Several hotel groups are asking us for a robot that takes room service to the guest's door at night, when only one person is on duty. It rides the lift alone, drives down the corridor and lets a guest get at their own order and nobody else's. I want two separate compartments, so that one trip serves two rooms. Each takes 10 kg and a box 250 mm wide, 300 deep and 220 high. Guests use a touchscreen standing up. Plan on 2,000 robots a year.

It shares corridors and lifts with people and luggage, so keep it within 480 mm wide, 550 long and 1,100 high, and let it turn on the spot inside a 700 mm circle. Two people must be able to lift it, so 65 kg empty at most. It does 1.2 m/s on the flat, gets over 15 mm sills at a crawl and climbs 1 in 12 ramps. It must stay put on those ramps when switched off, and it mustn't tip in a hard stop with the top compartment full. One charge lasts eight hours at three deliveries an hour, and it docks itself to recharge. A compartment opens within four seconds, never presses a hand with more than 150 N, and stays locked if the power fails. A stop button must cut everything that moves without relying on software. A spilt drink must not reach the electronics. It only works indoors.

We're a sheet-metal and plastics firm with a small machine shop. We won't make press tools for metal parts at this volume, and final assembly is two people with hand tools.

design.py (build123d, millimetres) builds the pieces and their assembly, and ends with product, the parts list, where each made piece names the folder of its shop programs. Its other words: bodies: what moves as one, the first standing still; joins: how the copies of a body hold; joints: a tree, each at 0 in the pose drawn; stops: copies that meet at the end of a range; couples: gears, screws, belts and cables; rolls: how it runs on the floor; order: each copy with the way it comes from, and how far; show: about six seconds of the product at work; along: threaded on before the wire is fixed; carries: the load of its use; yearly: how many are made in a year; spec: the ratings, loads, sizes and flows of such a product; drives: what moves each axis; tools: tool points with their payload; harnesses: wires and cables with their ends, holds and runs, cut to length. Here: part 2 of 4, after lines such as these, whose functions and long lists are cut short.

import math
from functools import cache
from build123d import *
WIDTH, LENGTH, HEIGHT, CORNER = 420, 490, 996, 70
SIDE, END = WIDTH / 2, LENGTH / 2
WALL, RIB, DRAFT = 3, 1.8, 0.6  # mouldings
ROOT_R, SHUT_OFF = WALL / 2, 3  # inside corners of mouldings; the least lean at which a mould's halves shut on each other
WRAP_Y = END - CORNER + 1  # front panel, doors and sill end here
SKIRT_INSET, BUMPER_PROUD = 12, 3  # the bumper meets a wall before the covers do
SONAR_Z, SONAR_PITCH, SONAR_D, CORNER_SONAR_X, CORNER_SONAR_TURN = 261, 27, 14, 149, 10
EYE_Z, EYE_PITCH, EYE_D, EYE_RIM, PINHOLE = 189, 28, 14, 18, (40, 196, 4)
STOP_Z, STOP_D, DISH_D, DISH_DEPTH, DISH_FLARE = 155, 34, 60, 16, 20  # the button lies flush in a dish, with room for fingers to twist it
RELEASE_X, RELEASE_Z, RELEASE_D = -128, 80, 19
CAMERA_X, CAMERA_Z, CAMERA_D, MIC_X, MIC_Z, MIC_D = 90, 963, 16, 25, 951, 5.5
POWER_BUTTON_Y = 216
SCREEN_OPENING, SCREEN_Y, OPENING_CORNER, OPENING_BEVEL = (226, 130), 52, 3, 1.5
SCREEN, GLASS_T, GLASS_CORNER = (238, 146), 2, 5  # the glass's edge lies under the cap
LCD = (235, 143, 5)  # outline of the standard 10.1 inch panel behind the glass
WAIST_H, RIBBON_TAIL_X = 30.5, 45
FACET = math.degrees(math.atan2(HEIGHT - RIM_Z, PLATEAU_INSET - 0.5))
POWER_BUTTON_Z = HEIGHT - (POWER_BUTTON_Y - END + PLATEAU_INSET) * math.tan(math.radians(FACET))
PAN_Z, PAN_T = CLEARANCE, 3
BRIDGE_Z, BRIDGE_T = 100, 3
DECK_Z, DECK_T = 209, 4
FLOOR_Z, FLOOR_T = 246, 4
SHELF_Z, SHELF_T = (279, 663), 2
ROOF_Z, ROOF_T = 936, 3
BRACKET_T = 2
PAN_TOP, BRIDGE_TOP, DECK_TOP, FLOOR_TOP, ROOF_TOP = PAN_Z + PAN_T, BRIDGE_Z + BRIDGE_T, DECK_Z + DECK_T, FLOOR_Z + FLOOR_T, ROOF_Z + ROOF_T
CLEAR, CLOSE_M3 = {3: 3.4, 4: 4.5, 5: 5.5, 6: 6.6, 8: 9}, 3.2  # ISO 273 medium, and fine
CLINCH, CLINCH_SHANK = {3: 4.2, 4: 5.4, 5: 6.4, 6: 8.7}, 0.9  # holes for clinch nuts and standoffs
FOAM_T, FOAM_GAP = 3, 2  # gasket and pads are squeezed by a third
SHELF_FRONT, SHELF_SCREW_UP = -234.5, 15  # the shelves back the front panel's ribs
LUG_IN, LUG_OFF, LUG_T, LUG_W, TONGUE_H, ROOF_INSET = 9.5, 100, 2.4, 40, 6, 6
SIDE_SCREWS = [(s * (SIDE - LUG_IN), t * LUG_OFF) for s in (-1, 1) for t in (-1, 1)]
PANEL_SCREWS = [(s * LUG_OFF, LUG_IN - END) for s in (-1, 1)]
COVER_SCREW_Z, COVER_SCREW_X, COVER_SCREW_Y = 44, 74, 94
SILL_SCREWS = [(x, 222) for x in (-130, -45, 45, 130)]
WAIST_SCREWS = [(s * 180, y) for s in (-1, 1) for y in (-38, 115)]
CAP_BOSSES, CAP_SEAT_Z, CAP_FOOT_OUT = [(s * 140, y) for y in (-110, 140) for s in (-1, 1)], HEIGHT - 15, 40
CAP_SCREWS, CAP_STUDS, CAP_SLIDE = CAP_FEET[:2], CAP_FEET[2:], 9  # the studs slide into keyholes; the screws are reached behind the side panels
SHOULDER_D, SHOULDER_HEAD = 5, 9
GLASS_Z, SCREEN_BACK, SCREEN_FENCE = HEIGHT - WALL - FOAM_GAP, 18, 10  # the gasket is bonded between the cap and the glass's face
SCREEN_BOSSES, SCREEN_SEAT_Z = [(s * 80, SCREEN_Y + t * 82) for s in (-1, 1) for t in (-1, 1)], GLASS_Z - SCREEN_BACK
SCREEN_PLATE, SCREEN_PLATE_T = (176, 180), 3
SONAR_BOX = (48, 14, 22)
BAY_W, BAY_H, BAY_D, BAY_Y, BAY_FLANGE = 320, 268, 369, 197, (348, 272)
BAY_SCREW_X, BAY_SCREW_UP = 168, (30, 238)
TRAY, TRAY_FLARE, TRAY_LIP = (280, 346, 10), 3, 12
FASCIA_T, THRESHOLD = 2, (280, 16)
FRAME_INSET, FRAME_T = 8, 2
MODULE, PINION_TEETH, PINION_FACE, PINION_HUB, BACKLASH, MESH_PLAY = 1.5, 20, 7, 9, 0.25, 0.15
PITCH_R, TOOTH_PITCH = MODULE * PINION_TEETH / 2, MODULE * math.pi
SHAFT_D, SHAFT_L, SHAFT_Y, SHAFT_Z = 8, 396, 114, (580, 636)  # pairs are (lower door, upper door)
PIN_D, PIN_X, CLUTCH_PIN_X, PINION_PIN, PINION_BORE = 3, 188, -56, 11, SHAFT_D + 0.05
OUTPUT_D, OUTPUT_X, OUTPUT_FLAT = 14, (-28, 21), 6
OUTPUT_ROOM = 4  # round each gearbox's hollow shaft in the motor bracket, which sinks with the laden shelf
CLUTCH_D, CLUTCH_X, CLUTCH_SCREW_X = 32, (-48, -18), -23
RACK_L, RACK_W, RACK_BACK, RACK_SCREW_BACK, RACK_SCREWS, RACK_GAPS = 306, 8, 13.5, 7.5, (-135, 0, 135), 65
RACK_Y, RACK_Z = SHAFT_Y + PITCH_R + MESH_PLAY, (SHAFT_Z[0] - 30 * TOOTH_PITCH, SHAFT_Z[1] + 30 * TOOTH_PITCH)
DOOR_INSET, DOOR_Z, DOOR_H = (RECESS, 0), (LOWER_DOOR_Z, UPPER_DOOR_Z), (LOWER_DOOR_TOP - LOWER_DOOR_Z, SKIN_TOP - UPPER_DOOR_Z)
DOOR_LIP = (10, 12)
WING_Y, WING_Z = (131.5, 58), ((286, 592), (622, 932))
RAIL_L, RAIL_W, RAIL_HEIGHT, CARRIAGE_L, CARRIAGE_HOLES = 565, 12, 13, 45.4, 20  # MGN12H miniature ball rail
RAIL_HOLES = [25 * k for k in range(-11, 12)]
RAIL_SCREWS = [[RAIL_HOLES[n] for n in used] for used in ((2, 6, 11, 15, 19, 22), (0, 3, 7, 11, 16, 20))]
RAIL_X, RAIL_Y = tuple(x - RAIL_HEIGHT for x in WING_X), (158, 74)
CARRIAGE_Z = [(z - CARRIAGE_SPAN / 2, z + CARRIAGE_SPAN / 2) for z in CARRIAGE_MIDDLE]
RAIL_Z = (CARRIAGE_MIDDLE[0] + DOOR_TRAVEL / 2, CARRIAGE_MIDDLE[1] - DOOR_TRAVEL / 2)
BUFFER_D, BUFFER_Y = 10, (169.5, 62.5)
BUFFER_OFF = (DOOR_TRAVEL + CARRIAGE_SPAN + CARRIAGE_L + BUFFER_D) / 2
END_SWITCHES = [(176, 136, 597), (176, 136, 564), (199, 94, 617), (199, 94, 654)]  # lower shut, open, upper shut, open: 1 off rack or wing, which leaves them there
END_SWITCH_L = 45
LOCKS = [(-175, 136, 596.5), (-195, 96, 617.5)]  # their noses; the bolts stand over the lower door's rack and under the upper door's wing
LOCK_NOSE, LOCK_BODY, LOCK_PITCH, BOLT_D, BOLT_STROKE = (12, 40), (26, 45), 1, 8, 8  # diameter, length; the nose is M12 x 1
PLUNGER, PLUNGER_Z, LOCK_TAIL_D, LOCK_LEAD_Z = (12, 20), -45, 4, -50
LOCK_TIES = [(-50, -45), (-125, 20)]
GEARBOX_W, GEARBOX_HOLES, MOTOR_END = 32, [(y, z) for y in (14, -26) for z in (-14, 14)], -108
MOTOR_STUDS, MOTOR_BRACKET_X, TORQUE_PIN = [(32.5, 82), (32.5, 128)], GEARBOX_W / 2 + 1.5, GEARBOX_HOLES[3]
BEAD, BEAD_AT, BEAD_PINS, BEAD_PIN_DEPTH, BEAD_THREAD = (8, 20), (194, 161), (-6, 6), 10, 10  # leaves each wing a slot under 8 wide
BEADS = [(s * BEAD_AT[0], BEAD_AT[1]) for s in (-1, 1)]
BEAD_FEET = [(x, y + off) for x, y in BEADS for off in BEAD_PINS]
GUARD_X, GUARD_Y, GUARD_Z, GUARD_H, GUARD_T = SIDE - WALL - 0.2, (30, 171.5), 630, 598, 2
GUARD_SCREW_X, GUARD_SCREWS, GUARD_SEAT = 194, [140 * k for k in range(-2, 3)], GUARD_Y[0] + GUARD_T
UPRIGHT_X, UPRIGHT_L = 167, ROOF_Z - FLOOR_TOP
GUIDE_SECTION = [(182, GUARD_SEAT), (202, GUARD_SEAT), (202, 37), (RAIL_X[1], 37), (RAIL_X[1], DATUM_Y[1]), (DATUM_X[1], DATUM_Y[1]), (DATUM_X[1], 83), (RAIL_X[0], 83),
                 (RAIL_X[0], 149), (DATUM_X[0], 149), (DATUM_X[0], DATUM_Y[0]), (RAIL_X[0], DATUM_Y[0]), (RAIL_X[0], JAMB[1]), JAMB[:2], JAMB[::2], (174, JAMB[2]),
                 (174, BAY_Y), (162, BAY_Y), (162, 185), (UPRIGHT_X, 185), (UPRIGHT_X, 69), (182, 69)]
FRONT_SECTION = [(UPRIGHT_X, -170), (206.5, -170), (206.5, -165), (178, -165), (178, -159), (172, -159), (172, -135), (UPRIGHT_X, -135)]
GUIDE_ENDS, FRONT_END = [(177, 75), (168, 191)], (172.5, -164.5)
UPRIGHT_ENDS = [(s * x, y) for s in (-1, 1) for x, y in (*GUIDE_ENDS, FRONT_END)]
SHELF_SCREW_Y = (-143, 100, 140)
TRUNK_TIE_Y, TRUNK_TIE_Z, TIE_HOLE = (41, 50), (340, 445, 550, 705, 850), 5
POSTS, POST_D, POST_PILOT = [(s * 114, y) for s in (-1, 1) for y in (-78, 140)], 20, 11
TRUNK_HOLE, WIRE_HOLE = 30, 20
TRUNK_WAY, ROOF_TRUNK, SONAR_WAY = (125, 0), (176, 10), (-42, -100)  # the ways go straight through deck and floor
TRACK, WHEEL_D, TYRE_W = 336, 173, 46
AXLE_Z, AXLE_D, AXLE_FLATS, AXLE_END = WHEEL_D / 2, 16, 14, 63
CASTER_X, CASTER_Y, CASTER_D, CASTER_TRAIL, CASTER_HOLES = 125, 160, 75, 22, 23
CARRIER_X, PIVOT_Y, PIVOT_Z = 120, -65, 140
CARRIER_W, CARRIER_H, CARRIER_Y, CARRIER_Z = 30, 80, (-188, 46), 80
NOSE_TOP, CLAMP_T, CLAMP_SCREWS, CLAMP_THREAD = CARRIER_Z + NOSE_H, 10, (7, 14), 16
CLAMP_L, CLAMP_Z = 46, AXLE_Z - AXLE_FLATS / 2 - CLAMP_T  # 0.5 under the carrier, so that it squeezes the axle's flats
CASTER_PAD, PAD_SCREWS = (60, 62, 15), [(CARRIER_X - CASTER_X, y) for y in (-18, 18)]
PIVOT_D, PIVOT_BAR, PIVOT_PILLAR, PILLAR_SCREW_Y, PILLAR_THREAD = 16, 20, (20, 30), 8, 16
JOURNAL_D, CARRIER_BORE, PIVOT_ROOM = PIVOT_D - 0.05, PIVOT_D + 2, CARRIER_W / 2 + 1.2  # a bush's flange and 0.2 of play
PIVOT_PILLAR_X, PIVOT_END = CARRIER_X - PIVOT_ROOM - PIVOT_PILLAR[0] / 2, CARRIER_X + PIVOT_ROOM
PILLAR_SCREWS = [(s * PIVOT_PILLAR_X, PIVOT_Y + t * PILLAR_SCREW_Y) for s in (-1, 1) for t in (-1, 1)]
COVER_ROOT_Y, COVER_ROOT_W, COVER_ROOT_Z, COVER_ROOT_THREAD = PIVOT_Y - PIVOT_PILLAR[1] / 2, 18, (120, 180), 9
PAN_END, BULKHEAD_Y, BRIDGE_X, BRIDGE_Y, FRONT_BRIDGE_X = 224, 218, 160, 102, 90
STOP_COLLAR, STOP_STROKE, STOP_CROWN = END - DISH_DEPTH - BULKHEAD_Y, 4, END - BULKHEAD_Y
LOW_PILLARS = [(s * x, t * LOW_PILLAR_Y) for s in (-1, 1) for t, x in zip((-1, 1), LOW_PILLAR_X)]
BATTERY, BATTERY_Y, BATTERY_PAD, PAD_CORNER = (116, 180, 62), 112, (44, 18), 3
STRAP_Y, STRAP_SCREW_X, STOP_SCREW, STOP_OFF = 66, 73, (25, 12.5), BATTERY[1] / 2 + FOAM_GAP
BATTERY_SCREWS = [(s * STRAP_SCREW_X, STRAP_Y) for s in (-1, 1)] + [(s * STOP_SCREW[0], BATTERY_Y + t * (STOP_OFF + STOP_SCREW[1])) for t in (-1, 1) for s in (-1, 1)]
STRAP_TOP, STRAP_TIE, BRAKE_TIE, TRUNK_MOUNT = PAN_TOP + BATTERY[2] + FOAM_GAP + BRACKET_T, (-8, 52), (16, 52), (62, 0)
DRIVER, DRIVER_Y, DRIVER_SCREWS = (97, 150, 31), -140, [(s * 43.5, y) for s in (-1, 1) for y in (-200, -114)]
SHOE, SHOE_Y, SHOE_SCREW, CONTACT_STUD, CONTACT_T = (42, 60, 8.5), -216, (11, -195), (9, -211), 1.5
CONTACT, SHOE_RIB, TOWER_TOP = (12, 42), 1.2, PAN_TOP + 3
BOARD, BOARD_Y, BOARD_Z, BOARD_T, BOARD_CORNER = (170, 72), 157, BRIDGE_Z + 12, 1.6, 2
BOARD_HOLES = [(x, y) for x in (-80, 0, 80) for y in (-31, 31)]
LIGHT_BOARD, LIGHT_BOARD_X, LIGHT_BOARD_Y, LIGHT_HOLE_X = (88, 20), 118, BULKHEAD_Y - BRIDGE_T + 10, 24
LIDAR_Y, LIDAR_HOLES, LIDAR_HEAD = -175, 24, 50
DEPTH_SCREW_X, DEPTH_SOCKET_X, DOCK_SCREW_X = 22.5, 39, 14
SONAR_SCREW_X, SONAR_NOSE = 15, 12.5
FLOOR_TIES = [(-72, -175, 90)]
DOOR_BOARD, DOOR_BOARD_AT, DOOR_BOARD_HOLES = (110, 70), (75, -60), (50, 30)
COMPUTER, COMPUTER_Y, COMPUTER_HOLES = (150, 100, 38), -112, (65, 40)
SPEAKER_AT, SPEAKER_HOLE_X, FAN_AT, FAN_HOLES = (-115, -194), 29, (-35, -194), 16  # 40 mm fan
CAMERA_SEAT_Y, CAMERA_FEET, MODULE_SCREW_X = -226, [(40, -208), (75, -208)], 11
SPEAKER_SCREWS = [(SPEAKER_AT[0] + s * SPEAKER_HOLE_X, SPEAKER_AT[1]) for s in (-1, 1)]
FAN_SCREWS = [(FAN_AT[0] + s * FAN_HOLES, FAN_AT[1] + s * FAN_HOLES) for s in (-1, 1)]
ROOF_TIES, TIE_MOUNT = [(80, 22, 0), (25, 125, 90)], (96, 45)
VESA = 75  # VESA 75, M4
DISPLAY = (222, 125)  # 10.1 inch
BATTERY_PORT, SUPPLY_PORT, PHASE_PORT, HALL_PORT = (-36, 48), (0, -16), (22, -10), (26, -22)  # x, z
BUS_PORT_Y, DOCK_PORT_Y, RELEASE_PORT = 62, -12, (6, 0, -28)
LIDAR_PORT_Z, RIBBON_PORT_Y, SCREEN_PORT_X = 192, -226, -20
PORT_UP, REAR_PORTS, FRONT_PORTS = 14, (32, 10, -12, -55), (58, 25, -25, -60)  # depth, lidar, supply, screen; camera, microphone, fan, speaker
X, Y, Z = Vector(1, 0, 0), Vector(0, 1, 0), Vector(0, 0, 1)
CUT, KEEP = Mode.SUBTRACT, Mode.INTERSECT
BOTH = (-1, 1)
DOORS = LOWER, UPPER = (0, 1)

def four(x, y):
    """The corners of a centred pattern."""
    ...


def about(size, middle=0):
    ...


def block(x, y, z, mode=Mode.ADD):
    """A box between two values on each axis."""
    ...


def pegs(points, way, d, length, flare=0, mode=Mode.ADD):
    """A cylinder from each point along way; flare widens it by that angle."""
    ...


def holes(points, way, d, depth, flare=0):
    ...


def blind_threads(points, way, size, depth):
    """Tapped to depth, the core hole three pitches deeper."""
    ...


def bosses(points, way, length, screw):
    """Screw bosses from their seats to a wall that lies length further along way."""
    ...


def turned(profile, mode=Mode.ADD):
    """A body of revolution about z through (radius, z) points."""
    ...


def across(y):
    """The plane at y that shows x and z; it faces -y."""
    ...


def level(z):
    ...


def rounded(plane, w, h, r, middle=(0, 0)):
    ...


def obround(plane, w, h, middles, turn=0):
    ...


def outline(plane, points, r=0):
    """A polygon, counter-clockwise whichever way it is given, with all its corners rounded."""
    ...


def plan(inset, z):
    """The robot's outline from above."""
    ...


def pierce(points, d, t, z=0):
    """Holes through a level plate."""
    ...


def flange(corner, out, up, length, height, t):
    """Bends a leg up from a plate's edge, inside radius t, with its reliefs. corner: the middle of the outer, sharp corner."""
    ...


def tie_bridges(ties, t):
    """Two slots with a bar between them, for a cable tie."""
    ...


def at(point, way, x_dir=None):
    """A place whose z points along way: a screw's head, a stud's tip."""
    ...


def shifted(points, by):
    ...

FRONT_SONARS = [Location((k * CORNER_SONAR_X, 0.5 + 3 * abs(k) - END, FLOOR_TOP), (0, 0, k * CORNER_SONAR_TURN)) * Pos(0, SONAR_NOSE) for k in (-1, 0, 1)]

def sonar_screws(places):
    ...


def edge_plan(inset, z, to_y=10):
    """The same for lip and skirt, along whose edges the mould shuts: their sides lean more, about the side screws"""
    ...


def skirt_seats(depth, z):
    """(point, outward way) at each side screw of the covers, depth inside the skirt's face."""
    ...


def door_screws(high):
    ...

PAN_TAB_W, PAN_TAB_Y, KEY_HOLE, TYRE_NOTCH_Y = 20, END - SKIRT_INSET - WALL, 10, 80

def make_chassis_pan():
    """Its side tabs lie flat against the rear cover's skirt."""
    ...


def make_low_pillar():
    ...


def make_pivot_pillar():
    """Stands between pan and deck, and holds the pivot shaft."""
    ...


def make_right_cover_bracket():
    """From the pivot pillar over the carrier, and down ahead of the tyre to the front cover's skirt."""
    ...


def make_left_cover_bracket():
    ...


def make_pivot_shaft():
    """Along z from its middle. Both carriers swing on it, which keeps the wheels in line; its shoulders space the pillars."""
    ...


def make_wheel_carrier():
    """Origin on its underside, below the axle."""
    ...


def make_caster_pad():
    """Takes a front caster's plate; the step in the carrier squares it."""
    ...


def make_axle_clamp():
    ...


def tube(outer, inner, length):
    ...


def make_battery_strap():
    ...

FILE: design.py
@cache
def make_battery_pad():
    with BuildPart() as p:
        extrude(rounded(Plane.XY, *BATTERY_PAD, PAD_CORNER), amount=FOAM_T)
    return p.part


@cache
def make_battery_stop():
    t = BRACKET_T
    with BuildPart() as p:
        block(about(70), (3 * t, 19.5), (0, t))
        flange((0, 0, 0), -Y, Z, 70, 26, t)
        pierce([(s * STOP_SCREW[0], STOP_SCREW[1]) for s in BOTH], CLEAR[4], t)
    return p.part


@cache
def make_charge_shoe():
    """The black block under the nose: it insulates the two contacts from the pan (z = 0)."""
    wide, long, deep = SHOE
    towers = [(s * CONTACT_STUD[0], CONTACT_STUD[1] - SHOE_Y, TOWER_TOP - PAN_Z) for s in BOTH]
    with BuildPart() as p:
        extrude(rounded(Plane.XY, wide, long, 9), amount=-deep, taper=5)
        fillet(p.edges().group_by(Axis.Z)[0], 2)
        extrude(rounded(Plane.XY, wide - 5, long - 5, 6.5), amount=WALL - deep, taper=5, mode=CUT)
        bosses([(s * SHOE_SCREW[0], SHOE_SCREW[1] - SHOE_Y, 0) for s in BOTH], -Z, deep - WALL, 2.9)
        extrude(rounded(level(-deep), 2 * CONTACT_STUD[0] - CONTACT[0] - 0.4, CONTACT[1], 1), amount=-SHOE_RIB, taper=2)  # keeps the contacts from turning
        pegs(towers, -Z, 9, towers[0][2] + deep - 1, 1)
        holes(towers, -Z, 4.7, towers[0][2] + deep, -DRAFT)
    return p.part


@cache
def make_charge_contact():
    with BuildPart() as p:
        extrude(rounded(Plane.XY, *CONTACT, 4, (0, SHOE_Y - CONTACT_STUD[1])), amount=CONTACT_T)
        pierce([(0, 0)], 4, CONTACT_T)
    return p.part


# ---- Cabinet frame

def vents(y):
    return obround(Plane.XY, 30, 5, [(12 * k, y) for k in range(-3, 9)], 90)


@cache
def make_floor_plate():
    with BuildPart() as p:
        extrude(plan(WALL + 1, 0), amount=FLOOR_T)
        pierce(POSTS, POST_PILOT + 0.2, FLOOR_T)
        pierce(UPRIGHT_ENDS, CLEAR[5], FLOOR_T)
        pierce(WAIST_SCREWS, CLINCH[4], FLOOR_T)
        pierce(SIDE_SCREWS + PANEL_SCREWS, CLINCH[3], FLOOR_T)
        pierce(BEAD_FEET, CLOSE_M3, FLOOR_T)
        pierce(SILL_SCREWS, 3.9, FLOOR_T)
        pierce(sonar_screws(FRONT_SONARS), CLEAR[3], FLOOR_T)
        pierce([TRUNK_WAY], TRUNK_HOLE, FLOOR_T)
        pierce([SONAR_WAY], WIRE_HOLE, FLOOR_T)
        extrude(vents(-195), amount=FLOOR_T, mode=CUT)  # air and sound pass through the lidar slot
        tie_bridges(FLOOR_TIES, FLOOR_T)
    return p.part


@cache
def make_shelf():
    t, up = SHELF_T, SHELF_SCREW_UP
    with BuildPart() as p:
        block(about(2 * (UPRIGHT_X - 3 * t)), (SHELF_FRONT + 3 * t, BAY_Y - ROOT_R - 0.5), (0, t))
        fillet(p.edges().filter_by(Axis.Z), 6)
        flange((0, SHELF_FRONT, 0), -Y, Z, 260, up + 9, t)
        for s in BOTH:
            flange((s * UPRIGHT_X, 0, 0), s * X, Z, 360, up + 9, t)
            holes([(s * UPRIGHT_X, y, up) for y in SHELF_SCREW_Y], -s * X, CLEAR[4], t)
        pierce(MOTOR_STUDS, 4, t)
        pierce(shifted(four(*DOOR_BOARD_HOLES), DOOR_BOARD_AT), CLINCH[3], t)
        extrude(vents(-195), amount=t, mode=CUT)
    return p.part


@cache
def make_roof_plate():
    """Closes the computer's room off from the bays; the upper door's lip passes its rear edge."""
    t = ROOF_T
    with BuildPart() as p:
        extrude(plan(ROOF_INSET, 0), amount=t)
        block(about(WIDTH), (WRAP_Y - 2, END), (0, t), CUT)
        extrude(plan(DOOR_LIP[UPPER] + 2, 0), amount=t)
        pierce(UPRIGHT_ENDS, CLEAR[5], t)
        pierce(CAP_SCREWS + BEADS + CAMERA_FEET + shifted(four(*COMPUTER_HOLES), (0, COMPUTER_Y)), CLEAR[4], t)
        # Keyholes for the cap's studs
        pierce(shifted(CAP_STUDS, (0, -CAP_SLIDE)), SHOULDER_HEAD + 1, t)
        extrude(obround(Plane.XY, CAP_SLIDE + SHOULDER_D + 0.3, SHOULDER_D + 0.3, shifted(CAP_STUDS, (0, -CAP_SLIDE / 2)), 90), amount=t, mode=CUT)
        pierce(SPEAKER_SCREWS + FAN_SCREWS, CLEAR[3], t)
        pierce([FAN_AT, SPEAKER_AT], 34, t)
        pierce([ROOF_TRUNK], TRUNK_HOLE, t)
        tie_bridges(ROOF_TIES, t)
    return p.part


def guide_holes(s):
    """(place, way, thread, depth, through) in a guide upright, whose foot is at z = 0."""
    rows = [((s * x, y, z), way, 5, 12, False) for x, y in GUIDE_ENDS for z, way in ((0, Z), (UPRIGHT_L, -Z))]
    for k in DOORS:
        rows += [((s * RAIL_X[k], RAIL_Y[k], RAIL_Z[k] + z - FLOOR_TOP), -s * X, 3, (5, 7)[k], k == LOWER) for z in RAIL_SCREWS[k]]
        rows += [((s * RAIL_X[k], BUFFER_Y[k], RAIL_Z[k] + t * BUFFER_OFF - FLOOR_TOP), -s * X, 4, 5, True) for t in BOTH]
        rows += [((s * RAIL_X[0], y, SHELF_Z[k] + SHELF_SCREW_UP - FLOOR_TOP), -s * X, 4, 5, True) for y in SHELF_SCREW_Y[1:]]
        rows += [((s * BAY_SCREW_X, BAY_Y, SHELF_Z[k] + SHELF_T + z - FLOOR_TOP), -Y, 4, 8.5, False) for z in BAY_SCREW_UP]
    return rows + [((s * GUARD_SCREW_X, GUARD_SEAT, GUARD_Z + z - FLOOR_TOP), Y, 4, 5, True) for z in GUARD_SCREWS]


def front_holes():
    """The same for a front upright; it is drilled alike from both ends, and serves the other side upside down."""
    rows = [((*FRONT_END, z), way, 5, 12, False) for z, way in ((0, Z), (UPRIGHT_L, -Z))]
    ups = [z + SHELF_SCREW_UP - FLOOR_TOP for z in SHELF_Z]
    return rows + [((UPRIGHT_X, SHELF_SCREW_Y[0], z), X, 4, 5, True) for up in ups for z in (up, UPRIGHT_L - up)]


def tap_rows(rows):
    for place, way, size, depth, through in rows:
        (holes if through else blind_threads)([place], way, size, depth)


def guide_upright():
    """Carries the rails of both doors and the bushes of both shafts."""
    with BuildPart() as p:
        extrude(outline(Plane.XY, GUIDE_SECTION), amount=UPRIGHT_L)
        tap_rows(guide_holes(1))
        holes([(RAIL_X[0], SHAFT_Y, z - FLOOR_TOP) for z in SHAFT_Z], -X, SHAFT_D + 2, 5)
    return p.part


@cache
def make_right_guide():
    with BuildPart() as p:
        add(guide_upright())
        holes([(RAIL_X[0], y, z - FLOOR_TOP) for _, y, z in END_SWITCHES], -X, 8, 5)  # M8 x 1
        holes([(RAIL_X[1], y, z - FLOOR_TOP) for y in TRUNK_TIE_Y for z in TRUNK_TIE_Z], -X, TIE_HOLE, 5)
    return p.part


@cache
def make_left_guide():
    with BuildPart() as p:
        add(guide_upright())
        mirror(about=Plane.YZ, mode=Mode.REPLACE)
        holes([(-RAIL_X[0], y, z - FLOOR_TOP) for _, y, z in LOCKS], X, LOCK_NOSE[0], 5)
    return p.part


@cache
def make_front_upright():
    with BuildPart() as p:
        extrude(outline(Plane.XY, FRONT_SECTION), amount=UPRIGHT_L)
        tap_rows(front_holes())
    return p.part


@cache
def make_parting_bead():
    """Stands between the two doors' wings, and keeps fingers from the racks behind it."""
    with BuildPart() as p:
        block(about(BEAD[0]), about(BEAD[1]), (0, UPRIGHT_L))
        pierce([(0, y) for y in BEAD_PINS], PIN_D, BEAD_PIN_DEPTH + 2)
        blind_threads([(0, 0, UPRIGHT_L)], -Z, 4, BEAD_THREAD)
    return p.part


@cache
def make_side_guard():
    """Shuts racks and pinions in, and backs the side panel's free edge. z = 0 is its middle: it serves the other side upside down."""
    t = GUARD_T
    with BuildPart() as p:
        block((GUARD_X - t, GUARD_X), (GUARD_Y[0] + 3 * t, GUARD_Y[1]), about(GUARD_H))
        flange((GUARD_X, GUARD_Y[0], 0), -Y, -X, GUARD_H, 22, t)
        holes([(GUARD_SCREW_X, GUARD_Y[0], z) for z in GUARD_SCREWS], Y, CLEAR[4], t)
    return p.part


@cache
def make_bay_fascia():
    """Closes the drive space between the bays. Its lips keep the trays in; the upper one runs on as a threshold to the lower door's track.

    Origin at its back, level with the lower liner's underside.
    """
    t, storey, mouth = FASCIA_T, SHELF_Z[1] - SHELF_Z[0], BAY_H - 2 * WALL - TRAY_LIP
    screws = (*BAY_SCREW_UP, storey + BAY_SCREW_UP[0])
    low, top, lip = -SHELF_T, screws[-1] + 8, WALL + TRAY_LIP
    with BuildPart() as p:
        extrude(rounded(across(0), BAY_FLANGE[0] - 2, top - low, 4, (0, (top + low) / 2)), amount=-t)
        for z in (lip, storey + lip):
            extrude(rounded(across(0), BAY_W - 2 * WALL, mouth, 10, (0, z + mouth / 2)), amount=-t, mode=CUT)
        flange((0, 0, storey + lip), Z, Y, *THRESHOLD, t)
        holes([(s * BAY_SCREW_X, 0, z) for s in BOTH for z in screws], Y, CLEAR[4], t)
    return p.part


@cache
def make_cap_bracket():
    """A Z from the roof up to a boss of the cap, which stands over x = 0."""
    t, wide, high, web = BRACKET_T, 32, CAP_SEAT_Z - ROOF_TOP, -14
    with BuildPart() as p:
        block((-CAP_FOOT_OUT - 8, web - 2.5 * t), about(wide), (0, t))
        flange((web + t / 2, 0, 0), X, Z, wide, high - 3 * t, t)
        flange((web - t / 2, 0, high), Z, X, wide, 22, t)
        pierce([(-CAP_FOOT_OUT, 0)], CLINCH[4], t)
        pierce([(0, 0)], 3.9, t, high - t)
    return p.part


@cache
def make_screen_plate():
    """Presses the screen up against its gasket; the notches leave room for its plug."""
    t = SCREEN_PLATE_T
    with BuildPart() as p:
        extrude(rounded(Plane.XY, *SCREEN_PLATE, 6), amount=t)
        pierce(shifted(SCREEN_BOSSES, (0, -SCREEN_Y)), 3.9, t)
        pierce(four(VESA / 2, VESA / 2), CLEAR[4], t)
        extrude(rounded(Plane.XY, 56, 50, 6), amount=t, mode=CUT)
        for s in BOTH:
            extrude(rounded(Plane.XY, 96, 86, 10, (0, s * SCREEN_PLATE[1] / 2)), amount=t, mode=CUT)
    return p.part


@cache
def make_camera_bracket():
    """Holds camera and microphone behind their ports; its face is at y = 0."""
    middle, long = (MIC_X + CAMERA_X) / 2, CAMERA_X - MIC_X + 34
    t = BRACKET_T
    with BuildPart() as p:
        block(about(long, middle), (3 * t, 26), (0, t))
        flange((middle, 0, 0), -Y, Z, long, 34, t)
        for x, z in ((CAMERA_X, CAMERA_Z), (MIC_X, MIC_Z + 3)):
            holes([(x + s * MODULE_SCREW_X, 0, z - ROOF_TOP) for s in BOTH], Y, CLEAR[3], t)
            extrude(rounded(across(0), 13, 8, 1.5, (x, z - ROOF_TOP)), amount=-t, mode=CUT)
        pierce(shifted(CAMERA_FEET, (0, -CAMERA_SEAT_Y)), CLINCH[4], t)
    return p.part


# ---- Door drives

@cache
def make_motor_bracket():
    """Hangs from the upper shelf (z = 0). The gearboxes ride on their shafts; it only takes their torque, each by a pin in a slot."""
    t = BRACKET_T
    with BuildPart() as p:
        block((3 * t, 25), about(70, -9), (-t, 0))
        flange((0, -9, 0), -X, -Z, 70, SHELF_Z[1] - SHAFT_Z[0] + 22, t)
        for z in SHAFT_Z:
            holes([(0, 0, z - SHELF_Z[1])], X, OUTPUT_D + 2 * OUTPUT_ROOM, t)
            extrude(obround(Plane.YZ, SHOULDER_D + 3, SHOULDER_D + 0.2, shifted([TORQUE_PIN], (0, z - SHELF_Z[1]))), amount=t, mode=CUT)
        pierce(shifted(MOTOR_STUDS, (-MOTOR_BRACKET_X, -SHAFT_Y)), CLEAR[4], t, -t)
    return p.part


def door_frame(k):
    """A rolled band inside a door; its wings reach through the side slots to rails and racks. z = 0 is the door's lower edge."""
    inset, z0 = DOOR_INSET[k] + FRAME_INSET, DOOR_Z[k]
    wing, top = (z - z0 for z in WING_Z[k])
    low = min(wing, 12)
    with BuildPart() as p:
        extrude(plan(inset, low), amount=top - low)
        extrude(plan(inset + FRAME_T, low), amount=top - low, mode=CUT)
        block(about(WIDTH), (-END, WING_Y[k]), (0, top), CUT)
        extrude(rounded(across(END), 200, top - low - 80, 20, (0, (low + top) / 2)), amount=40, mode=CUT)
        if k == UPPER:
            block(about(WIDTH), (0, END - CORNER), (0, wing), CUT)
        holes([(x, END, z) for x, z in door_screws(DOOR_H[k])], -Y, CLEAR[3], 40)
        holes([(-SIDE, y, z - z0) for y, z in carriage_screws(k) + rack_screws(k)], X, CLOSE_M3, WIDTH)
    return p.part


def carriage_screws(k):
    return [hole for z in CARRIAGE_Z[k] for hole in shifted(four(CARRIAGE_HOLES / 2, CARRIAGE_HOLES / 2), (RAIL_Y[k], z))]


def rack_screws(k):
    return [(RACK_Y + RACK_SCREW_BACK, RACK_Z[k] + z) for z in RACK_SCREWS]


@cache
def make_lower_frame():
    return door_frame(LOWER)


@cache
def make_upper_frame():
    return door_frame(UPPER)


@cache
def make_rack():
    """Pitch line on the z axis, teeth toward -y."""
    flank = math.tan(math.radians(20))
    tip, root = TOOTH_PITCH / 4 + MODULE * flank, TOOTH_PITCH / 4 - 1.25 * MODULE * flank
    gap = [(-MODULE, -tip), (1.25 * MODULE, -root), (1.25 * MODULE, root), (-MODULE, tip)]
    teeth = [(y, z + (k - RACK_GAPS // 2) * TOOTH_PITCH) for k in range(RACK_GAPS) for y, z in gap]
    with BuildPart() as p:
        ends = [(-MODULE, RACK_L / 2), (RACK_BACK, RACK_L / 2), (RACK_BACK, -RACK_L / 2), (-MODULE, -RACK_L / 2)]
        extrude(outline(Plane.YZ.offset(-RACK_W / 2), teeth + ends), amount=RACK_W)
        holes([(-RACK_W / 2, RACK_SCREW_BACK, z) for z in RACK_SCREWS], X, 3, RACK_W)
    return p.part


def involute_gear():
    """The pinion's outline, with a tooth on +x."""
    base, tip, root = PITCH_R * math.cos(math.radians(20)), PITCH_R + MODULE, PITCH_R - 1.25 * MODULE
    involute = lambda r: math.tan(math.acos(base / r)) - math.acos(base / r)
    half = lambda r: (TOOTH_PITCH / 2 - BACKLASH) / 2 / PITCH_R + involute(PITCH_R) - involute(max(r, base))
    polar = lambda r, a: (r * math.cos(a), r * math.sin(a))
    radii, step = [base + (tip - base) * k / 4 for k in range(5)], 2 * math.pi / PINION_TEETH
    with BuildSketch() as s:
        with BuildLine():
            for a in (k * step for k in range(PINION_TEETH)):
                for side in BOTH:
                    Line(polar(root, a + side * half(root)), polar(base, a + side * half(base)))
                    Spline(*[polar(r, a + side * half(r)) for r in radii])
                ThreePointArc(polar(tip, a - half(tip)), polar(tip, a), polar(tip, a + half(tip)))
                ThreePointArc(polar(root, a + half(root)), polar(root, a + step / 2), polar(root, a + step - half(root)))
        make_face()
    return s.sketch


def pinion_blank():
    with BuildPart() as p:
        extrude(involute_gear(), amount=PINION_FACE)
        holes([(0, 0, PINION_FACE)], -Z, 21, 4, -2)
        pegs([(0, 0, PINION_FACE + PINION_HUB)], -Z, 14, PINION_HUB + 4, DRAFT)
        holes([(0, 0, 0)], Z, SHAFT_D - 0.5, PINION_FACE + PINION_HUB, -DRAFT)
    return p.part


@cache
def make_pinion():
    with BuildPart() as p:
        add(pinion_blank())
        pierce([(0, 0)], PINION_BORE, PINION_FACE + PINION_HUB)
        holes([(0, -10, PINION_PIN)], Y, PIN_D, 20)
    return p.part


@cache
def make_door_shaft():
    """Along z from its middle."""
    with BuildPart() as p:
        pegs([(0, 0, -SHAFT_L / 2)], Z, SHAFT_D, SHAFT_L)
        chamfer(p.edges().filter_by(GeomType.CIRCLE), 0.5)
        holes([(0, -SHAFT_D, s * PIN_X) for s in BOTH], Y, PIN_D, 2 * SHAFT_D)
        holes([(-SHAFT_D, 0, CLUTCH_PIN_X)], X, PIN_D, 2 * SHAFT_D)
    return p.part


@cache
def make_screen_gasket():
    """Closed-cell foam, adhesive on both faces: a spill stays on the glass and is wiped off."""
    with BuildPart() as p:
        extrude(rounded(Plane.XY, *SCREEN, GLASS_CORNER), amount=FOAM_T)
        extrude(rounded(Plane.XY, *SCREEN_OPENING, OPENING_CORNER), amount=FOAM_T, mode=CUT)
    return p.part


# ---- Boards

def board(size, screws):
    with BuildPart() as p:
        extrude(rounded(Plane.XY, *size, BOARD_CORNER), amount=BOARD_T)
        pierce(screws, 3.2, BOARD_T)
    return p.part


@cache
def make_power_board():
    return board(BOARD, BOARD_HOLES)


@cache
def make_control_board():
    return board(BOARD, BOARD_HOLES)


@cache
def make_door_board():
    return board(DOOR_BOARD, four(*DOOR_BOARD_HOLES))


@cache
def make_light_board():
    return board(LIGHT_BOARD, [(s * LIGHT_HOLE_X, 0) for s in BOTH])


@cache
def make_hub_stator():
    """Axle, bearings' inner rings, 27 wound teeth, the Hall board and the brake's magnet. z runs outward from the tyre's middle."""
    with BuildPart() as p:
        turned([(0, -AXLE_END), (7.5, -AXLE_END), (8, 0.5 - AXLE_END), (8, -25), (10, -25), (10, -21), (11.4, -21), (11.4, -9), (16, -9), (16, -2), (37, -2), (37, -10),
                (43, -10), (43, 10), (37, 10), (37, 2), (16, 2), (16, 6), (11.4, 6), (11.4, 17), (0, 17)])
        for s in BOTH:
            block(about(AXLE_D), (s * AXLE_FLATS / 2, s * AXLE_D), (-AXLE_END, -25), CUT)
        turned([(21, 2), (36, 2), (36, 13.8), (21, 13.8)])
        with PolarLocations(49.5, 27):
            Box(14, 8, 26)
        with PolarLocations(57.5, 27):
            Box(2.4, 11, 20)
        with BuildSketch(level(-13)):
            SlotArc(Edge.make_circle(50, start_angle=230, end_angle=310), 11)
        extrude(amount=-BOARD_T)
    return p.part


@cache
def make_hub_rotor():
    """Shell, bearings' outer rings, 30 magnets and the brake's lining."""
    with BuildPart() as p:
        turned([(11.45, -21), (70, -21), (70, 21), (40, 22), (0, 22), (0, 17.05), (11.45, 17.05), (11.45, 7), (20, 7), (20, 17), (63, 17), (63, -17), (20, -17), (20, -9.05), (11.45, -9.05)])
        turned([(24, 14), (36, 14), (36, 17), (24, 17)])
        with PolarLocations(61.6, 30):
            Box(3.4, 11.5, 22)
    return p.part


@cache
def make_tyre():
    with BuildPart() as p:
        Cylinder(WHEEL_D / 2, TYRE_W)
        fillet(p.edges().filter_by(GeomType.CIRCLE), 9)
        Cylinder(70, TYRE_W, mode=CUT)
        for z in (-8, 6):
            turned([(WHEEL_D / 2 - 2, z), (WHEEL_D, z), (WHEEL_D, z + 2), (WHEEL_D / 2 - 2, z + 2)], CUT)
    return p.part


@cache
def make_caster_plate():
    """Plate, upper ball race and kingpin, under z = 0."""
    with BuildPart() as p:
        extrude(rounded(Plane.XY, 60, 60, 6), amount=-2.5)
        pierce(four(CASTER_HOLES, CASTER_HOLES), CLEAR[6], 2.5, -2.5)
        turned([(0, -2), (21, -2), (21, -8), (6, -8), (6, -14.1), (13, -14.1), (13, -17), (0, -17)])
    return p.part


@cache
def make_caster_fork():
    axle = (CASTER_TRAIL, CASTER_D / 2 - BRIDGE_Z)
    with BuildPart() as p:
        turned([(6.05, -8.05), (23, -8.05), (23, -14.05), (6.05, -14.05)])
        for x in (-16.5, 14):
            extrude(outline(Plane.YZ.offset(x), [(-15, -9), (15, -9), (axle[0] + 11, axle[1] - 9), (axle[0] - 8, axle[1] - 9)], 3), amount=2.5)
        pegs([(-17.5, *axle)], X, 8, 35)
    return p.part


@cache
def make_caster_wheel():
    with BuildPart() as p:
        Cylinder(CASTER_D / 2, 24)
        fillet(p.edges().filter_by(GeomType.CIRCLE), 6)
        Cylinder(10, 27.8)
        Cylinder(4.04, 28, mode=CUT)
    return p.part


@cache
def make_bush(bore, flange_d, length):
    """Flanged polymer bush; the flange stands on z = 0. It is 0.08 tight in its H7 seat."""
    r, seat = bore / 2 + 0.03, bore / 2 + 1.04
    with BuildPart() as p:
        turned([(r, 1), (flange_d / 2, 1), (flange_d / 2, 0), (seat, 0), (seat, 1.5 - length), (bore / 2 + 0.7, 1 - length), (r, 1 - length)])
    return p.part


def case(size, r=3):
    """A housing that stands on z = 0."""
    extrude(rounded(Plane.XY, size[0], size[1], r), amount=size[2])


def sockets(y, ports, depth):
    """Socket mouths (x, z, width, height) in the face at y; depth is along +y."""
    for x, z, w, h in ports:
        block(about(w, x), (y, y + depth), about(h, z), CUT)


@cache
def make_battery():
    with BuildPart() as p:
        block(about(BATTERY[0]), about(BATTERY[1]), (0, BATTERY[2]))
        fillet(p.edges().filter_by(Axis.Y), 5)
        sockets(BATTERY[1] / 2, [(*BATTERY_PORT, 16, 8.6)], -8)
        pegs([(BATTERY_PORT[0] + s * 3.6, BATTERY[1] / 2 - 0.5, BATTERY_PORT[1]) for s in BOTH], -Y, 4.3, 8)  # XT60
        with BuildSketch(level(38)):  # pull handle
            with Locations((15, BATTERY[1] / 2)):
                RectangleRounded(70, 52, 10)
                RectangleRounded(62, 44, 6, mode=CUT)
        extrude(amount=10)
    return p.part


@cache
def make_wheel_driver():
    """Hangs under z = 0."""
    wide, long, high = DRIVER
    with BuildPart() as p:
        block(about(wide), about(long), (-3, 0))
        block(about(wide - 20), about(long), (-high, -3))
        for k in range(-3, 4):
            block(about(5, 10 * k), (-long / 2, long / 2 - 20), (-high, 4 - high), CUT)
        pierce(shifted(DRIVER_SCREWS, (0, -DRIVER_Y)), CLEAR[4], 3, -3)
        sockets(long / 2, [(*SUPPLY_PORT, 8.6, 16), *((s * PHASE_PORT[0], PHASE_PORT[1], 12, 6) for s in BOTH), *((s * HALL_PORT[0], HALL_PORT[1], 13, 6) for s in BOTH)], -8)
        pegs([(SUPPLY_PORT[0], long / 2 - 0.5, SUPPLY_PORT[1] + s * 3.6) for s in BOTH], -Y, 4.3, 8)  # XT60
        block((wide / 2 - 15, wide / 2 - 10), about(10.2, BUS_PORT_Y), about(6, SUPPLY_PORT[1]), CUT)
    return p.part


@cache
def make_lidar():
    """The body hangs under z = 0; the scan plane lies 22 above."""
    with BuildPart() as p:
        extrude(rounded(Plane.XY, 60, 60, 5), amount=-42)
        turned([(0, 0), (LIDAR_HEAD / 2, 0), (LIDAR_HEAD / 2, 12), (LIDAR_HEAD / 2 - 3, 33), (0, 34)])
        pierce(four(LIDAR_HOLES, LIDAR_HOLES), 3, 7, -7)
        sockets(30, [(0, LIDAR_PORT_Z - DECK_Z, 9, 3.4)], -7)
    return p.part


@cache
def make_depth_camera():
    """Its back is at y = 0."""
    with BuildPart() as p:
        extrude(rounded(across(0), 94, 25, 6), amount=20)
        pegs([(k * EYE_PITCH, -20, 0) for k in (-1, 0, 1)], -Y, EYE_D, END - BULKHEAD_Y - 20.5)
        holes([(s * DEPTH_SCREW_X, 0, 0) for s in BOTH], -Y, 3, 7)
        sockets(0, [(DEPTH_SOCKET_X, 0, 9, 3.4)], -7)
    return p.part


@cache
def make_dock_sensor():
    with BuildPart() as p:
        extrude(rounded(across(0), 40, 18, 2), amount=21)
        holes([(s * DOCK_SCREW_X, 0, 2) for s in BOTH], -Y, 3, 7)
        block(about(8.2), about(5, DOCK_PORT_Y), (4.5, 9), CUT)
    return p.part


@cache
def make_sonar():
    """Two transducers toward -y, and a bus socket in each end."""
    wide, deep, high = SONAR_BOX
    with BuildPart() as p:
        case(SONAR_BOX, 1.5)
        eyes = [(s * SONAR_PITCH / 2, -SONAR_NOSE, high / 2) for s in BOTH]
        pegs(eyes, Y, SONAR_D, SONAR_NOSE)
        holes(eyes, Y, SONAR_D - 3, 0.6)
        pierce([(s * SONAR_SCREW_X, 0) for s in BOTH], 3, 6)
        for s in BOTH:
            block((s * wide / 2, s * (wide / 2 - 3)), about(6.6), about(4.6, high / 2), CUT)
    return p.part


@cache
def make_ribbon_switch():
    with BuildPart() as p:
        extrude(edge_plan(SKIRT_INSET - 3.6, 2.2, -10), amount=6)
        extrude(edge_plan(SKIRT_INSET - 0.1, 2.2), amount=6, mode=CUT)
        block(about(8, RIBBON_TAIL_X), (SKIRT_INSET - END - 1, RIBBON_PORT_Y), (2.2, 8.2))
    return p.part


@cache
def make_stop_body():
    with BuildPart() as p:
        turned([(0, -34), (10, -34), (10, -12), (11, -12), (11, 0), (14.5, 0), (14.5, STOP_COLLAR), (7.03, STOP_COLLAR), (7.03, 0), (0, 0)])
    return p.part


@cache
def make_stop_head():
    under = STOP_COLLAR + STOP_STROKE
    with BuildPart() as p:
        turned([(0, STOP_STROKE), (7, STOP_STROKE), (7, under), (STOP_D / 2, under), (STOP_D / 2, STOP_CROWN - 2), (0, STOP_CROWN)])
        fillet(p.edges().filter_by(GeomType.CIRCLE).sort_by(Axis.Z)[-1], 4)
    return p.part


@cache
def make_push_button():
    with BuildPart() as p:
        turned([(0, -18), (5.2, -18), (5.2, -11), (6, -11), (6, 0), (8, 0), (7, 1.5), (4.5, 1.5), (4.5, 2), (0, 2)])
        block(about(4.2), about(4.6), (-18, -15), CUT)  # JST GH 2
    return p.part


@cache
def make_release_button():
    r, (flat, _, port) = RELEASE_D / 2, RELEASE_PORT
    with BuildPart() as p:
        turned([(0, -38), (r - 0.8, -38), (r - 0.8, -12), (r, -12), (r, 0), (r + 1.5, 0), (r + 0.5, 1.5), (7, 1.5), (7, 1), (0, 1)])
        block((flat, r), about(RELEASE_D), (-38, -18), CUT)
        block((flat - 6, flat), about(8.6), about(16.2, port), CUT)  # JST VH 4
    return p.part


@cache
def make_rail():
    """Along z from its middle, standing on x = 0."""
    with BuildPart() as p:
        block((0, 8), about(RAIL_W), about(RAIL_L))
        for s in BOTH:
            block((4.5, 6.5), (s * 5, s * 6), about(RAIL_L), CUT)
        holes([(0, 0, z) for z in RAIL_HOLES], X, 3.5, 8)
        holes([(3.5, 0, z) for z in RAIL_HOLES], X, 6, 4.5)
    return p.part


@cache
def make_carriage():
    with BuildPart() as p:
        block((3, RAIL_HEIGHT), about(27), about(CARRIAGE_L))
        block((3, 8.05), about(RAIL_W + 0.1), about(CARRIAGE_L), CUT)
        for s in BOTH:
            block((4.55, 6.45), (s * 5.05, s * 6.5), about(CARRIAGE_L))
        holes([(RAIL_HEIGHT, y, z) for y, z in four(CARRIAGE_HOLES / 2, CARRIAGE_HOLES / 2)], -X, 3, 3.5)
    return p.part


@cache
def make_buffer(d, high, thread, stud):
    with BuildPart() as p:
        turned([(0, -stud), (thread / 2, -stud), (thread / 2, 0), (d / 2, 0), (d / 2, high), (0, high)])
    return p.part


@cache
def make_door_motor():
    """Worm gearbox about the x axis, with motor and encoder toward -y."""
    with BuildPart() as p:
        extrude(rounded(Plane.YZ, 58, 40, 4, (-9, 0)), amount=GEARBOX_W / 2, both=True)
        pegs([(0, -38, 0)], -Y, 31, 57)
        pegs([(0, MOTOR_END, 0)], Y, 29, 14)
        holes([(-GEARBOX_W / 2, 0, 0)], X, 14.06, GEARBOX_W)
        holes([(-5.05, 0, 0)], X, 27, 10.1)
        holes([(GEARBOX_W / 2, y, z) for y, z in GEARBOX_HOLES], -X, 4, 8)
        sockets(MOTOR_END, [(0, 0, 17.6, 6)], 5)
    return p.part


@cache
def make_motor_hub():
    """The worm wheel's hollow shaft, with a flat for the clutch's screw."""
    start, end = OUTPUT_X
    with BuildPart() as p:
        pegs([(start, 0, 0)], X, OUTPUT_D, end - start)
        pegs([(-5, 0, 0)], X, 26, 10)
        holes([(start, 0, 0)], X, SHAFT_D + 0.04, end - start)
        block((start, CLUTCH_X[1]), (OUTPUT_FLAT, OUTPUT_D), about(OUTPUT_D), CUT)
    return p.part


@cache
def make_clutch_housing():
    """The driving half of a slip clutch, on the gearbox's hollow shaft."""
    start, end = CLUTCH_X
    with BuildPart() as p:
        pegs([(start, 0, 0)], X, CLUTCH_D, end - start)
        holes([(start, 0, 0)], X, OUTPUT_D + 0.04, end - start)
        chamfer(p.edges().filter_by(GeomType.CIRCLE), 0.5)
        holes([(start + 4, 0, 0)], X, CLUTCH_D - 5, 12)
        holes([(CLUTCH_SCREW_X, 0, 0)], Y, 4, CLUTCH_D)
    return p.part


@cache
def make_clutch_hub():
    """Its other half with the friction plates, pinned to the door shaft."""
    start, end = CLUTCH_PIN_X - 6, CLUTCH_X[0] + 16
    with BuildPart() as p:
        pegs([(start, 0, 0)], X, OUTPUT_D, end - start)
        pegs([(end, 0, 0)], -X, CLUTCH_D - 6, 12)
        holes([(start, 0, 0)], X, SHAFT_D + 0.04, end - start)
        holes([(CLUTCH_PIN_X, -10, 0)], Y, PIN_D, 20)
    return p.part


@cache
def make_end_switch():
    """Sensing face at z = 0."""
    with BuildPart() as p:
        turned([(0, 0), (4, 0), (4, -40), (3.2, -40), (3.2, -END_SWITCH_L), (0, -END_SWITCH_L)])
    return p.part


@cache
def make_door_lock():
    """A pull solenoid with a threaded nose, whose tip is at z = 0; its own spring throws the bolt."""
    with BuildPart() as p:
        pegs([(0, 0, 0)], -Z, *LOCK_NOSE)
        chamfer(p.edges().sort_by(Axis.Z)[-1], 0.6)
        pegs([(0, 0, -LOCK_NOSE[1])], -Z, *LOCK_BODY)
        holes([(0, 0, 0)], -Z, BOLT_D + 0.08, -PLUNGER_Z)
        holes([(0, 0, 0)], -Z, LOCK_TAIL_D + 0.08, LOCK_NOSE[1] + LOCK_BODY[1])
        holes([(0, 0, PLUNGER_Z)], -Z, PLUNGER[0] + 0.4, PLUNGER[1] + BOLT_STROKE)
    return p.part


@cache
def make_lock_bolt():
    """Bolt and plunger, thrown; the knob on its tail draws it by hand for service."""
    tip, knob = BOLT_STROKE + 1, -LOCK_NOSE[1] - LOCK_BODY[1] - 8
    with BuildPart() as p:
        pegs([(0, 0, tip)], -Z, BOLT_D, tip - PLUNGER_Z)
        chamfer(p.edges().sort_by(Axis.Z)[-1], 0.5)
        pegs([(0, 0, PLUNGER_Z)], -Z, *PLUNGER)
        pegs([(0, 0, knob)], Z, LOCK_TAIL_D, PLUNGER_Z - knob)
        pegs([(0, 0, knob)], -Z, 14, 3)
    return p.part


@cache
def make_computer():
    wide, deep, high = COMPUTER
    with BuildPart() as p:
        case(COMPUTER, 5)
        for k in range(-6, 7):
            block(about(5, 10 * k), about(deep), (high - 6, high), CUT)
        pierce(four(*COMPUTER_HOLES), 4, 7)
        sockets(deep / 2, [(x, PORT_UP, w, h) for x, (w, h) in zip(REAR_PORTS, ((13, 5.5), (13, 5.5), (7.4, 7.4), (9, 3.4)))], -12)
        sockets(-deep / 2, [(x, PORT_UP + 6, 10.2, 5) for x in FRONT_PORTS], 5)
    return p.part


@cache
def make_screen():
    """Cover glass, panel frame and back; the face is at z = 0."""
    back, panel = SCREEN_BACK, GLASS_T + LCD[2]
    with BuildPart() as p:
        extrude(rounded(Plane.XY, *SCREEN, GLASS_CORNER), amount=-GLASS_T)
        extrude(rounded(level(-GLASS_T), LCD[0], LCD[1], 1), amount=-LCD[2])
        extrude(rounded(level(-panel), 110, 90, 4), amount=panel - back)
        block(about(DISPLAY[0] + 2.2), about(DISPLAY[1] + 2.2), (-1, 0), CUT)
        pierce(four(VESA / 2, VESA / 2), 4, 8, -back)
        sockets(45, [(SCREEN_PORT_X, 5 - back, 9, 3.4)], -7)
    return p.part


@cache
def make_display():
    with BuildPart() as p:
        block(about(DISPLAY[0]), about(DISPLAY[1]), (-1, 0))
    return p.part


def small_module(high, lens, up):
    """A sensor in a housing whose back is at y = 0; its screws and socket lie up above its port."""
    with BuildPart() as p:
        extrude(rounded(across(0), 29, high, 2, (0, up)), amount=9)
        pegs([(0, -9, 0)], -Y, lens, 5.5)
        holes([(s * MODULE_SCREW_X, 0, up) for s in BOTH], -Y, 3, 6)
        sockets(0, [(0, up, 10.2, 5)], -4.5)
    return p.part


@cache
def make_camera():
    return small_module(22, 14, 0)


@cache
def make_microphone():
    return small_module(16, 8, 3)


@cache
def make_speaker():
    with BuildPart() as p:
        case((70, 40, 24), 6)
        holes([(0, 0, 0)], Z, 32, 7, -50)
        pierce([(s * SPEAKER_HOLE_X, 0) for s in BOTH], 3, 7)
    return p.part


@cache
def make_fan():
    with BuildPart() as p:
        case((40, 40, 10))
        pierce([(0, 0)], 37, 10)
        pegs([(0, 0, 0)], Z, 18, 10)
        with Locations((0, 0, 5)), PolarLocations(13.6, 7):
            Box(10.6, 1, 8, rotation=(40, 0, 0))
        pierce(four(FAN_HOLES, FAN_HOLES), 3, 10)
    return p.part


@cache
def make_grommet(hole, t):
    """A flange under the wall, and a barb with a lead-in above it."""
    r = hole / 2
    with BuildPart() as p:
        turned([(r - 1, -2), (r + 3, -2), (r + 3, 0), (r, 0), (r, t), (r + 0.8, t), (r - 0.5, t + 3), (r - 1.2, t + 3), (r - 2, t + 1), (r - 2, -1)])
    return p.part


@cache
def make_tie_mount():
    """A pad with a bridge for a cable tie."""
    with BuildPart() as p:
        case((19, 19, 1.5), 2)
        block(about(6), about(10), (1.5, 4.2))
        block(about(6), about(5.4), (1.5, 3.2), CUT)
    return p.part


# ---- Standard parts

def hexagon(z, flats, high, mode=Mode.ADD):
    with BuildSketch(level(z)) as s:
        RegularPolygon(flats / 2, 6, major_radius=False)
    extrude(s.sketch, amount=high, mode=mode)


def shank(d, length):
    tip = min(0.12 * d, 0.6)
    return [(0, -length), (d / 2 - tip, -length), (d / 2, tip - length), (d / 2, 0)]


@cache
def make_button_screw(d, length):
    """ISO 7380"""
    head, key = {3: (5.7, 2), 4: (7.6, 2.5), 5: (9.5, 3), 6: (10.5, 4)}[d]
    high = 0.55 * d
    with BuildPart() as p:
        turned([*shank(d, length), (head / 2, 0), (head / 2, 0.15 * high), (0.45 * head, 0.4 * high), (0.2 * head, high), (0, high)])
        hexagon(high, key, -high / 2, CUT)
    return p.part


@cache
def make_cap_screw(d, length):
    """ISO 4762"""
    head, key = {3: (5.5, 2.5), 6: (10, 5), 8: (13, 6)}[d]
    with BuildPart() as p:
        turned([*shank(d, length), (head / 2, 0), (head / 2, 0.9 * d), (0.45 * head, d), (0, d)])
        hexagon(d, key, -0.55 * d, CUT)
    return p.part


@cache
def make_set_screw(d, length):
    """ISO 4026"""
    with BuildPart() as p:
        turned([*shank(d, length), (0, 0)])
        hexagon(0, d / 2, -0.65 * d, CUT)
    return p.part


@cache
def make_shoulder_screw(length):
    """M4; the shoulder stands on z = 0."""
    r, head = SHOULDER_D / 2, SHOULDER_HEAD / 2
    with BuildPart() as p:
        turned([*shank(4, 6), (r, 0), (r, length), (head, length), (head, length + 2), (head - 0.5, length + 2.5), (0, length + 2.5)])
        hexagon(length + 2.5, 2.5, -2, CUT)
    return p.part


@cache
def make_tapping_screw(d, length):
    with BuildPart() as p:
        turned([(0, -length), (0.1 * d, -length), (d / 2, 0.8 * d - length), (d / 2, 0), (0.95 * d, 0), (0.95 * d, 0.48 * d), (0.63 * d, 0.83 * d), (0, 0.83 * d)])
        hexagon(0.83 * d, 0.7 * d, -0.45 * d, CUT)
    return p.part


@cache
def make_nut(d, flats, high, collar=0):
    with BuildPart() as p:
        hexagon(0, flats, high)
        if collar:
            pegs([(0, 0, high)], Z, flats - 0.4, collar, -15)
        pierce([(0, 0)], d, high + collar)
    return p.part


@cache
def make_clinch_nut(d):
    (body, high), neck = {3: (6.3, 1.5), 4: (7.9, 2), 5: (8.7, 2), 6: (11, 4)}[d], CLINCH[d]
    with BuildPart() as p:
        turned([(d / 2, -CLINCH_SHANK), (neck / 2, -CLINCH_SHANK), (neck / 2, 0), (body / 2, 0), (body / 2, high), (d / 2, high)])
    return p.part


@cache
def make_stud(d, length):
    with BuildPart() as p:
        pegs([(0, 0, 0)], Z, d, length)
        chamfer(p.edges().sort_by(Axis.Z)[-1], 0.12 * d)
    return p.part


@cache
def make_standoff(length):
    return tube(4.2, 3, length)


@cache
def make_washer(outer, inner, thick):
    return tube(outer, inner, thick)


@cache
def make_spring_pin():
    return tube(PIN_D, 1.8, 14)


# ---- Places that several copies share

CASTERS = [(s * CASTER_X, t * CASTER_Y) for t in BOTH for s in BOTH]  # the front pair first
CASTER_SCREWS = [hole for caster in CASTERS for hole in shifted(four(CASTER_HOLES, CASTER_HOLES), caster)]
WHEELS = [at((s * TRACK / 2, 0, AXLE_Z), s * X, s * Y) for s in BOTH]
PIVOT_ENDS = [at((s * PIVOT_END, PIVOT_Y, PIVOT_Z), s * X) for s in BOTH]
BOARD_SCREWS = [hole for t in BOTH for hole in shifted(BOARD_HOLES, (0, t * BOARD_Y))]
LIGHT_SCREWS = [s * LIGHT_BOARD_X + k * LIGHT_HOLE_X for s in BOTH for k in BOTH]
DOOR_BOARD_SCREWS = shifted(four(*DOOR_BOARD_HOLES), DOOR_BOARD_AT)
BATTERY_PADS = [at((0, STRAP_Y, STRAP_TOP - BRACKET_T), -Z, X)] + [at((0, BATTERY_Y + t * STOP_OFF, PAN_TOP + 15), -t * Y, X) for t in BOTH]
CONTACTS = [(s * CONTACT_STUD[0], CONTACT_STUD[1]) for s in BOTH]
CONTACT_Z, TERMINAL_Z = PAN_Z - SHOE[2] - CONTACT_T, TOWER_TOP + 3.2
WALL_Y, LUG_Z = BULKHEAD_Y - BRIDGE_T, FLOOR_Z - LUG_T + 0.04
STOP_BUTTON = at((0, BULKHEAD_Y, STOP_Z), Y)
POWER_BUTTON = at((0, POWER_BUTTON_Y, POWER_BUTTON_Z), Z.rotate(Axis.X, -FACET))
RELEASE_BUTTON = at((RELEASE_X, END, RELEASE_Z), Y, X)
LINER_SCREW_Z = [z + SHELF_T + up for z in SHELF_Z for up in BAY_SCREW_UP]
DOOR_SIDES = [(k, s) for k in DOORS for s in BOTH]
PINION_WAY = (1, -1)  # the lower pinions' hubs point outward, the upper ones' inward


def above(points, z):
    return [at((x, y, z), Z, X) for x, y in points]


def below(points, z):
    return [at((x, y, z), -Z, X) for x, y in points]


def beside(s, x, y, z):
    """On the right (s = 1) or, turned about z, on the left."""
    return Location((s * x, y, z), (0, 0, 90 - 90 * s))


if __name__ == "__main__":
    assembly = Compound(children=[
        Location((0, 0, PAN_Z)) * make_chassis_pan(),  # Chassis pan-1
        *[at((x, t * (PAN_TAB_Y - PAN_T), COVER_SCREW_Z), -t * Y) * make_clinch_nut(4) for t in BOTH for x in (-COVER_SCREW_X, COVER_SCREW_X)],  # Cover nut
        *[at(seat, -out) * make_clinch_nut(4) for seat, out in skirt_seats(WALL + PAN_T, COVER_SCREW_Z)],  # Cover nut
        Location((0, SHOE_Y, PAN_Z)) * make_charge_shoe(),  # Charge shoe-1
        *[p * make_charge_contact() for p in above(CONTACTS, CONTACT_Z)],  # Charge contact
        *[p * make_stud(4, 30) for p in above(CONTACTS, CONTACT_Z)],  # Contact stud
        *[p * make_nut(4, 7, 3.2) for p in above(CONTACTS, TOWER_TOP)],  # Contact nut
        *[p * make_nut(4, 7, 3.2, 1.8) for p in above(CONTACTS, TERMINAL_Z + 0.8)],  # Terminal nut
        *[p * make_tapping_screw(2.9, 9.5) for p in above([(s * SHOE_SCREW[0], SHOE_SCREW[1]) for s in BOTH], PAN_TOP)],  # Shoe screw
        *[p * make_low_pillar() for p in above(LOW_PILLARS, PAN_TOP)],  # Low pillar
        *[p * make_button_screw(6, 12) for p in below(LOW_PILLARS, PAN_Z)],  # Pan screw
        at((0, PIVOT_Y, PIVOT_Z), X) * make_pivot_shaft(),  # Pivot shaft-1
        *[Location((s * PIVOT_PILLAR_X, PIVOT_Y, PAN_TOP)) * make_pivot_pillar() for s in BOTH],  # Pivot pillar
        *[at((s * PIVOT_PILLAR_X, PIVOT_Y + JOURNAL_D / 2 + 8, PIVOT_Z), Y) * make_set_screw(6, 8) for s in BOTH],  # Pivot set screw
        *[p * make_button_screw(6, 16) for p in below(PILLAR_SCREWS, PAN_Z) + above(PILLAR_SCREWS, DECK_TOP)],  # Pillar screw
        *[Location((s * CARRIER_X, 0, CARRIER_Z)) * make_wheel_carrier() for s in BOTH],  # Wheel carrier
        *[at((s * CARRIER_X + t * CARRIER_W / 2, PIVOT_Y, PIVOT_Z), t * X) * make_bush(PIVOT_D, 24, 12) for s, t in four(1, 1)],  # Carrier bush
        *[p * make_washer(22, 6.6, 2) for p in PIVOT_ENDS],  # Pivot washer
        *[p * Pos(0, 0, 2) * make_button_screw(6, 12) for p in PIVOT_ENDS],  # Pivot screw
        *[beside(s, CASTER_X, -CASTER_Y, BRIDGE_Z) * make_caster_pad() for s in BOTH],  # Caster pad
        *[p * make_cap_screw(6, 25) for p in above([(s * CARRIER_X, y - CASTER_Y) for s in BOTH for _, y in PAD_SCREWS], NOSE_TOP)],  # Pad screw
        *[p * make_hub_stator() for p in WHEELS],  # Hub motor stator
        *[p * make_hub_rotor() for p in WHEELS],  # Hub motor rotor
        *[p * make_tyre() for p in WHEELS],  # Tyre
        *[Location((s * CARRIER_X, 0, CLAMP_Z)) * make_axle_clamp() for s in BOTH],  # Axle clamp
        *[p * make_cap_screw(6, 20) for s in BOTH for p in below(shifted(four(*CLAMP_SCREWS), (s * CARRIER_X, 0)), CLAMP_Z)],  # Clamp screw
        Location((0, 0, 0)) * make_left_cover_bracket(),  # Left cover bracket-1
        Location((0, 0, 0)) * make_right_cover_bracket(),  # Right cover bracket-1
        *[at((s * PIVOT_PILLAR_X, COVER_ROOT_Y - PAN_T, z), -Y) * make_button_screw(4, 10) for s in BOTH for z in COVER_ROOT_Z],  # Cover bracket screw
        Location((0, BATTERY_Y, PAN_TOP)) * make_battery(),  # Battery-1
        Location((0, STRAP_Y, PAN_TOP)) * make_battery_strap(),  # Battery strap-1
        *[p * make_tie_mount() for p in above([STRAP_TIE], STRAP_TOP) + below([TRUNK_MOUNT], DECK_Z) + below([TIE_MOUNT], SHELF_Z[1])],  # Tie mount
        *[p * make_tie_mount() for p in above([BRAKE_TIE], STRAP_TOP) + below(LOCK_TIES, SHELF_Z[1])],  # Tie mount
        *[beside(t, 0, BATTERY_Y + t * STOP_OFF, PAN_TOP) * make_battery_stop() for t in BOTH],  # Battery stop
        *[p * make_battery_pad() for p in BATTERY_PADS],  # Battery pad
        *[p * make_clinch_nut(4) for p in below(BATTERY_SCREWS, PAN_Z)],  # Battery nut
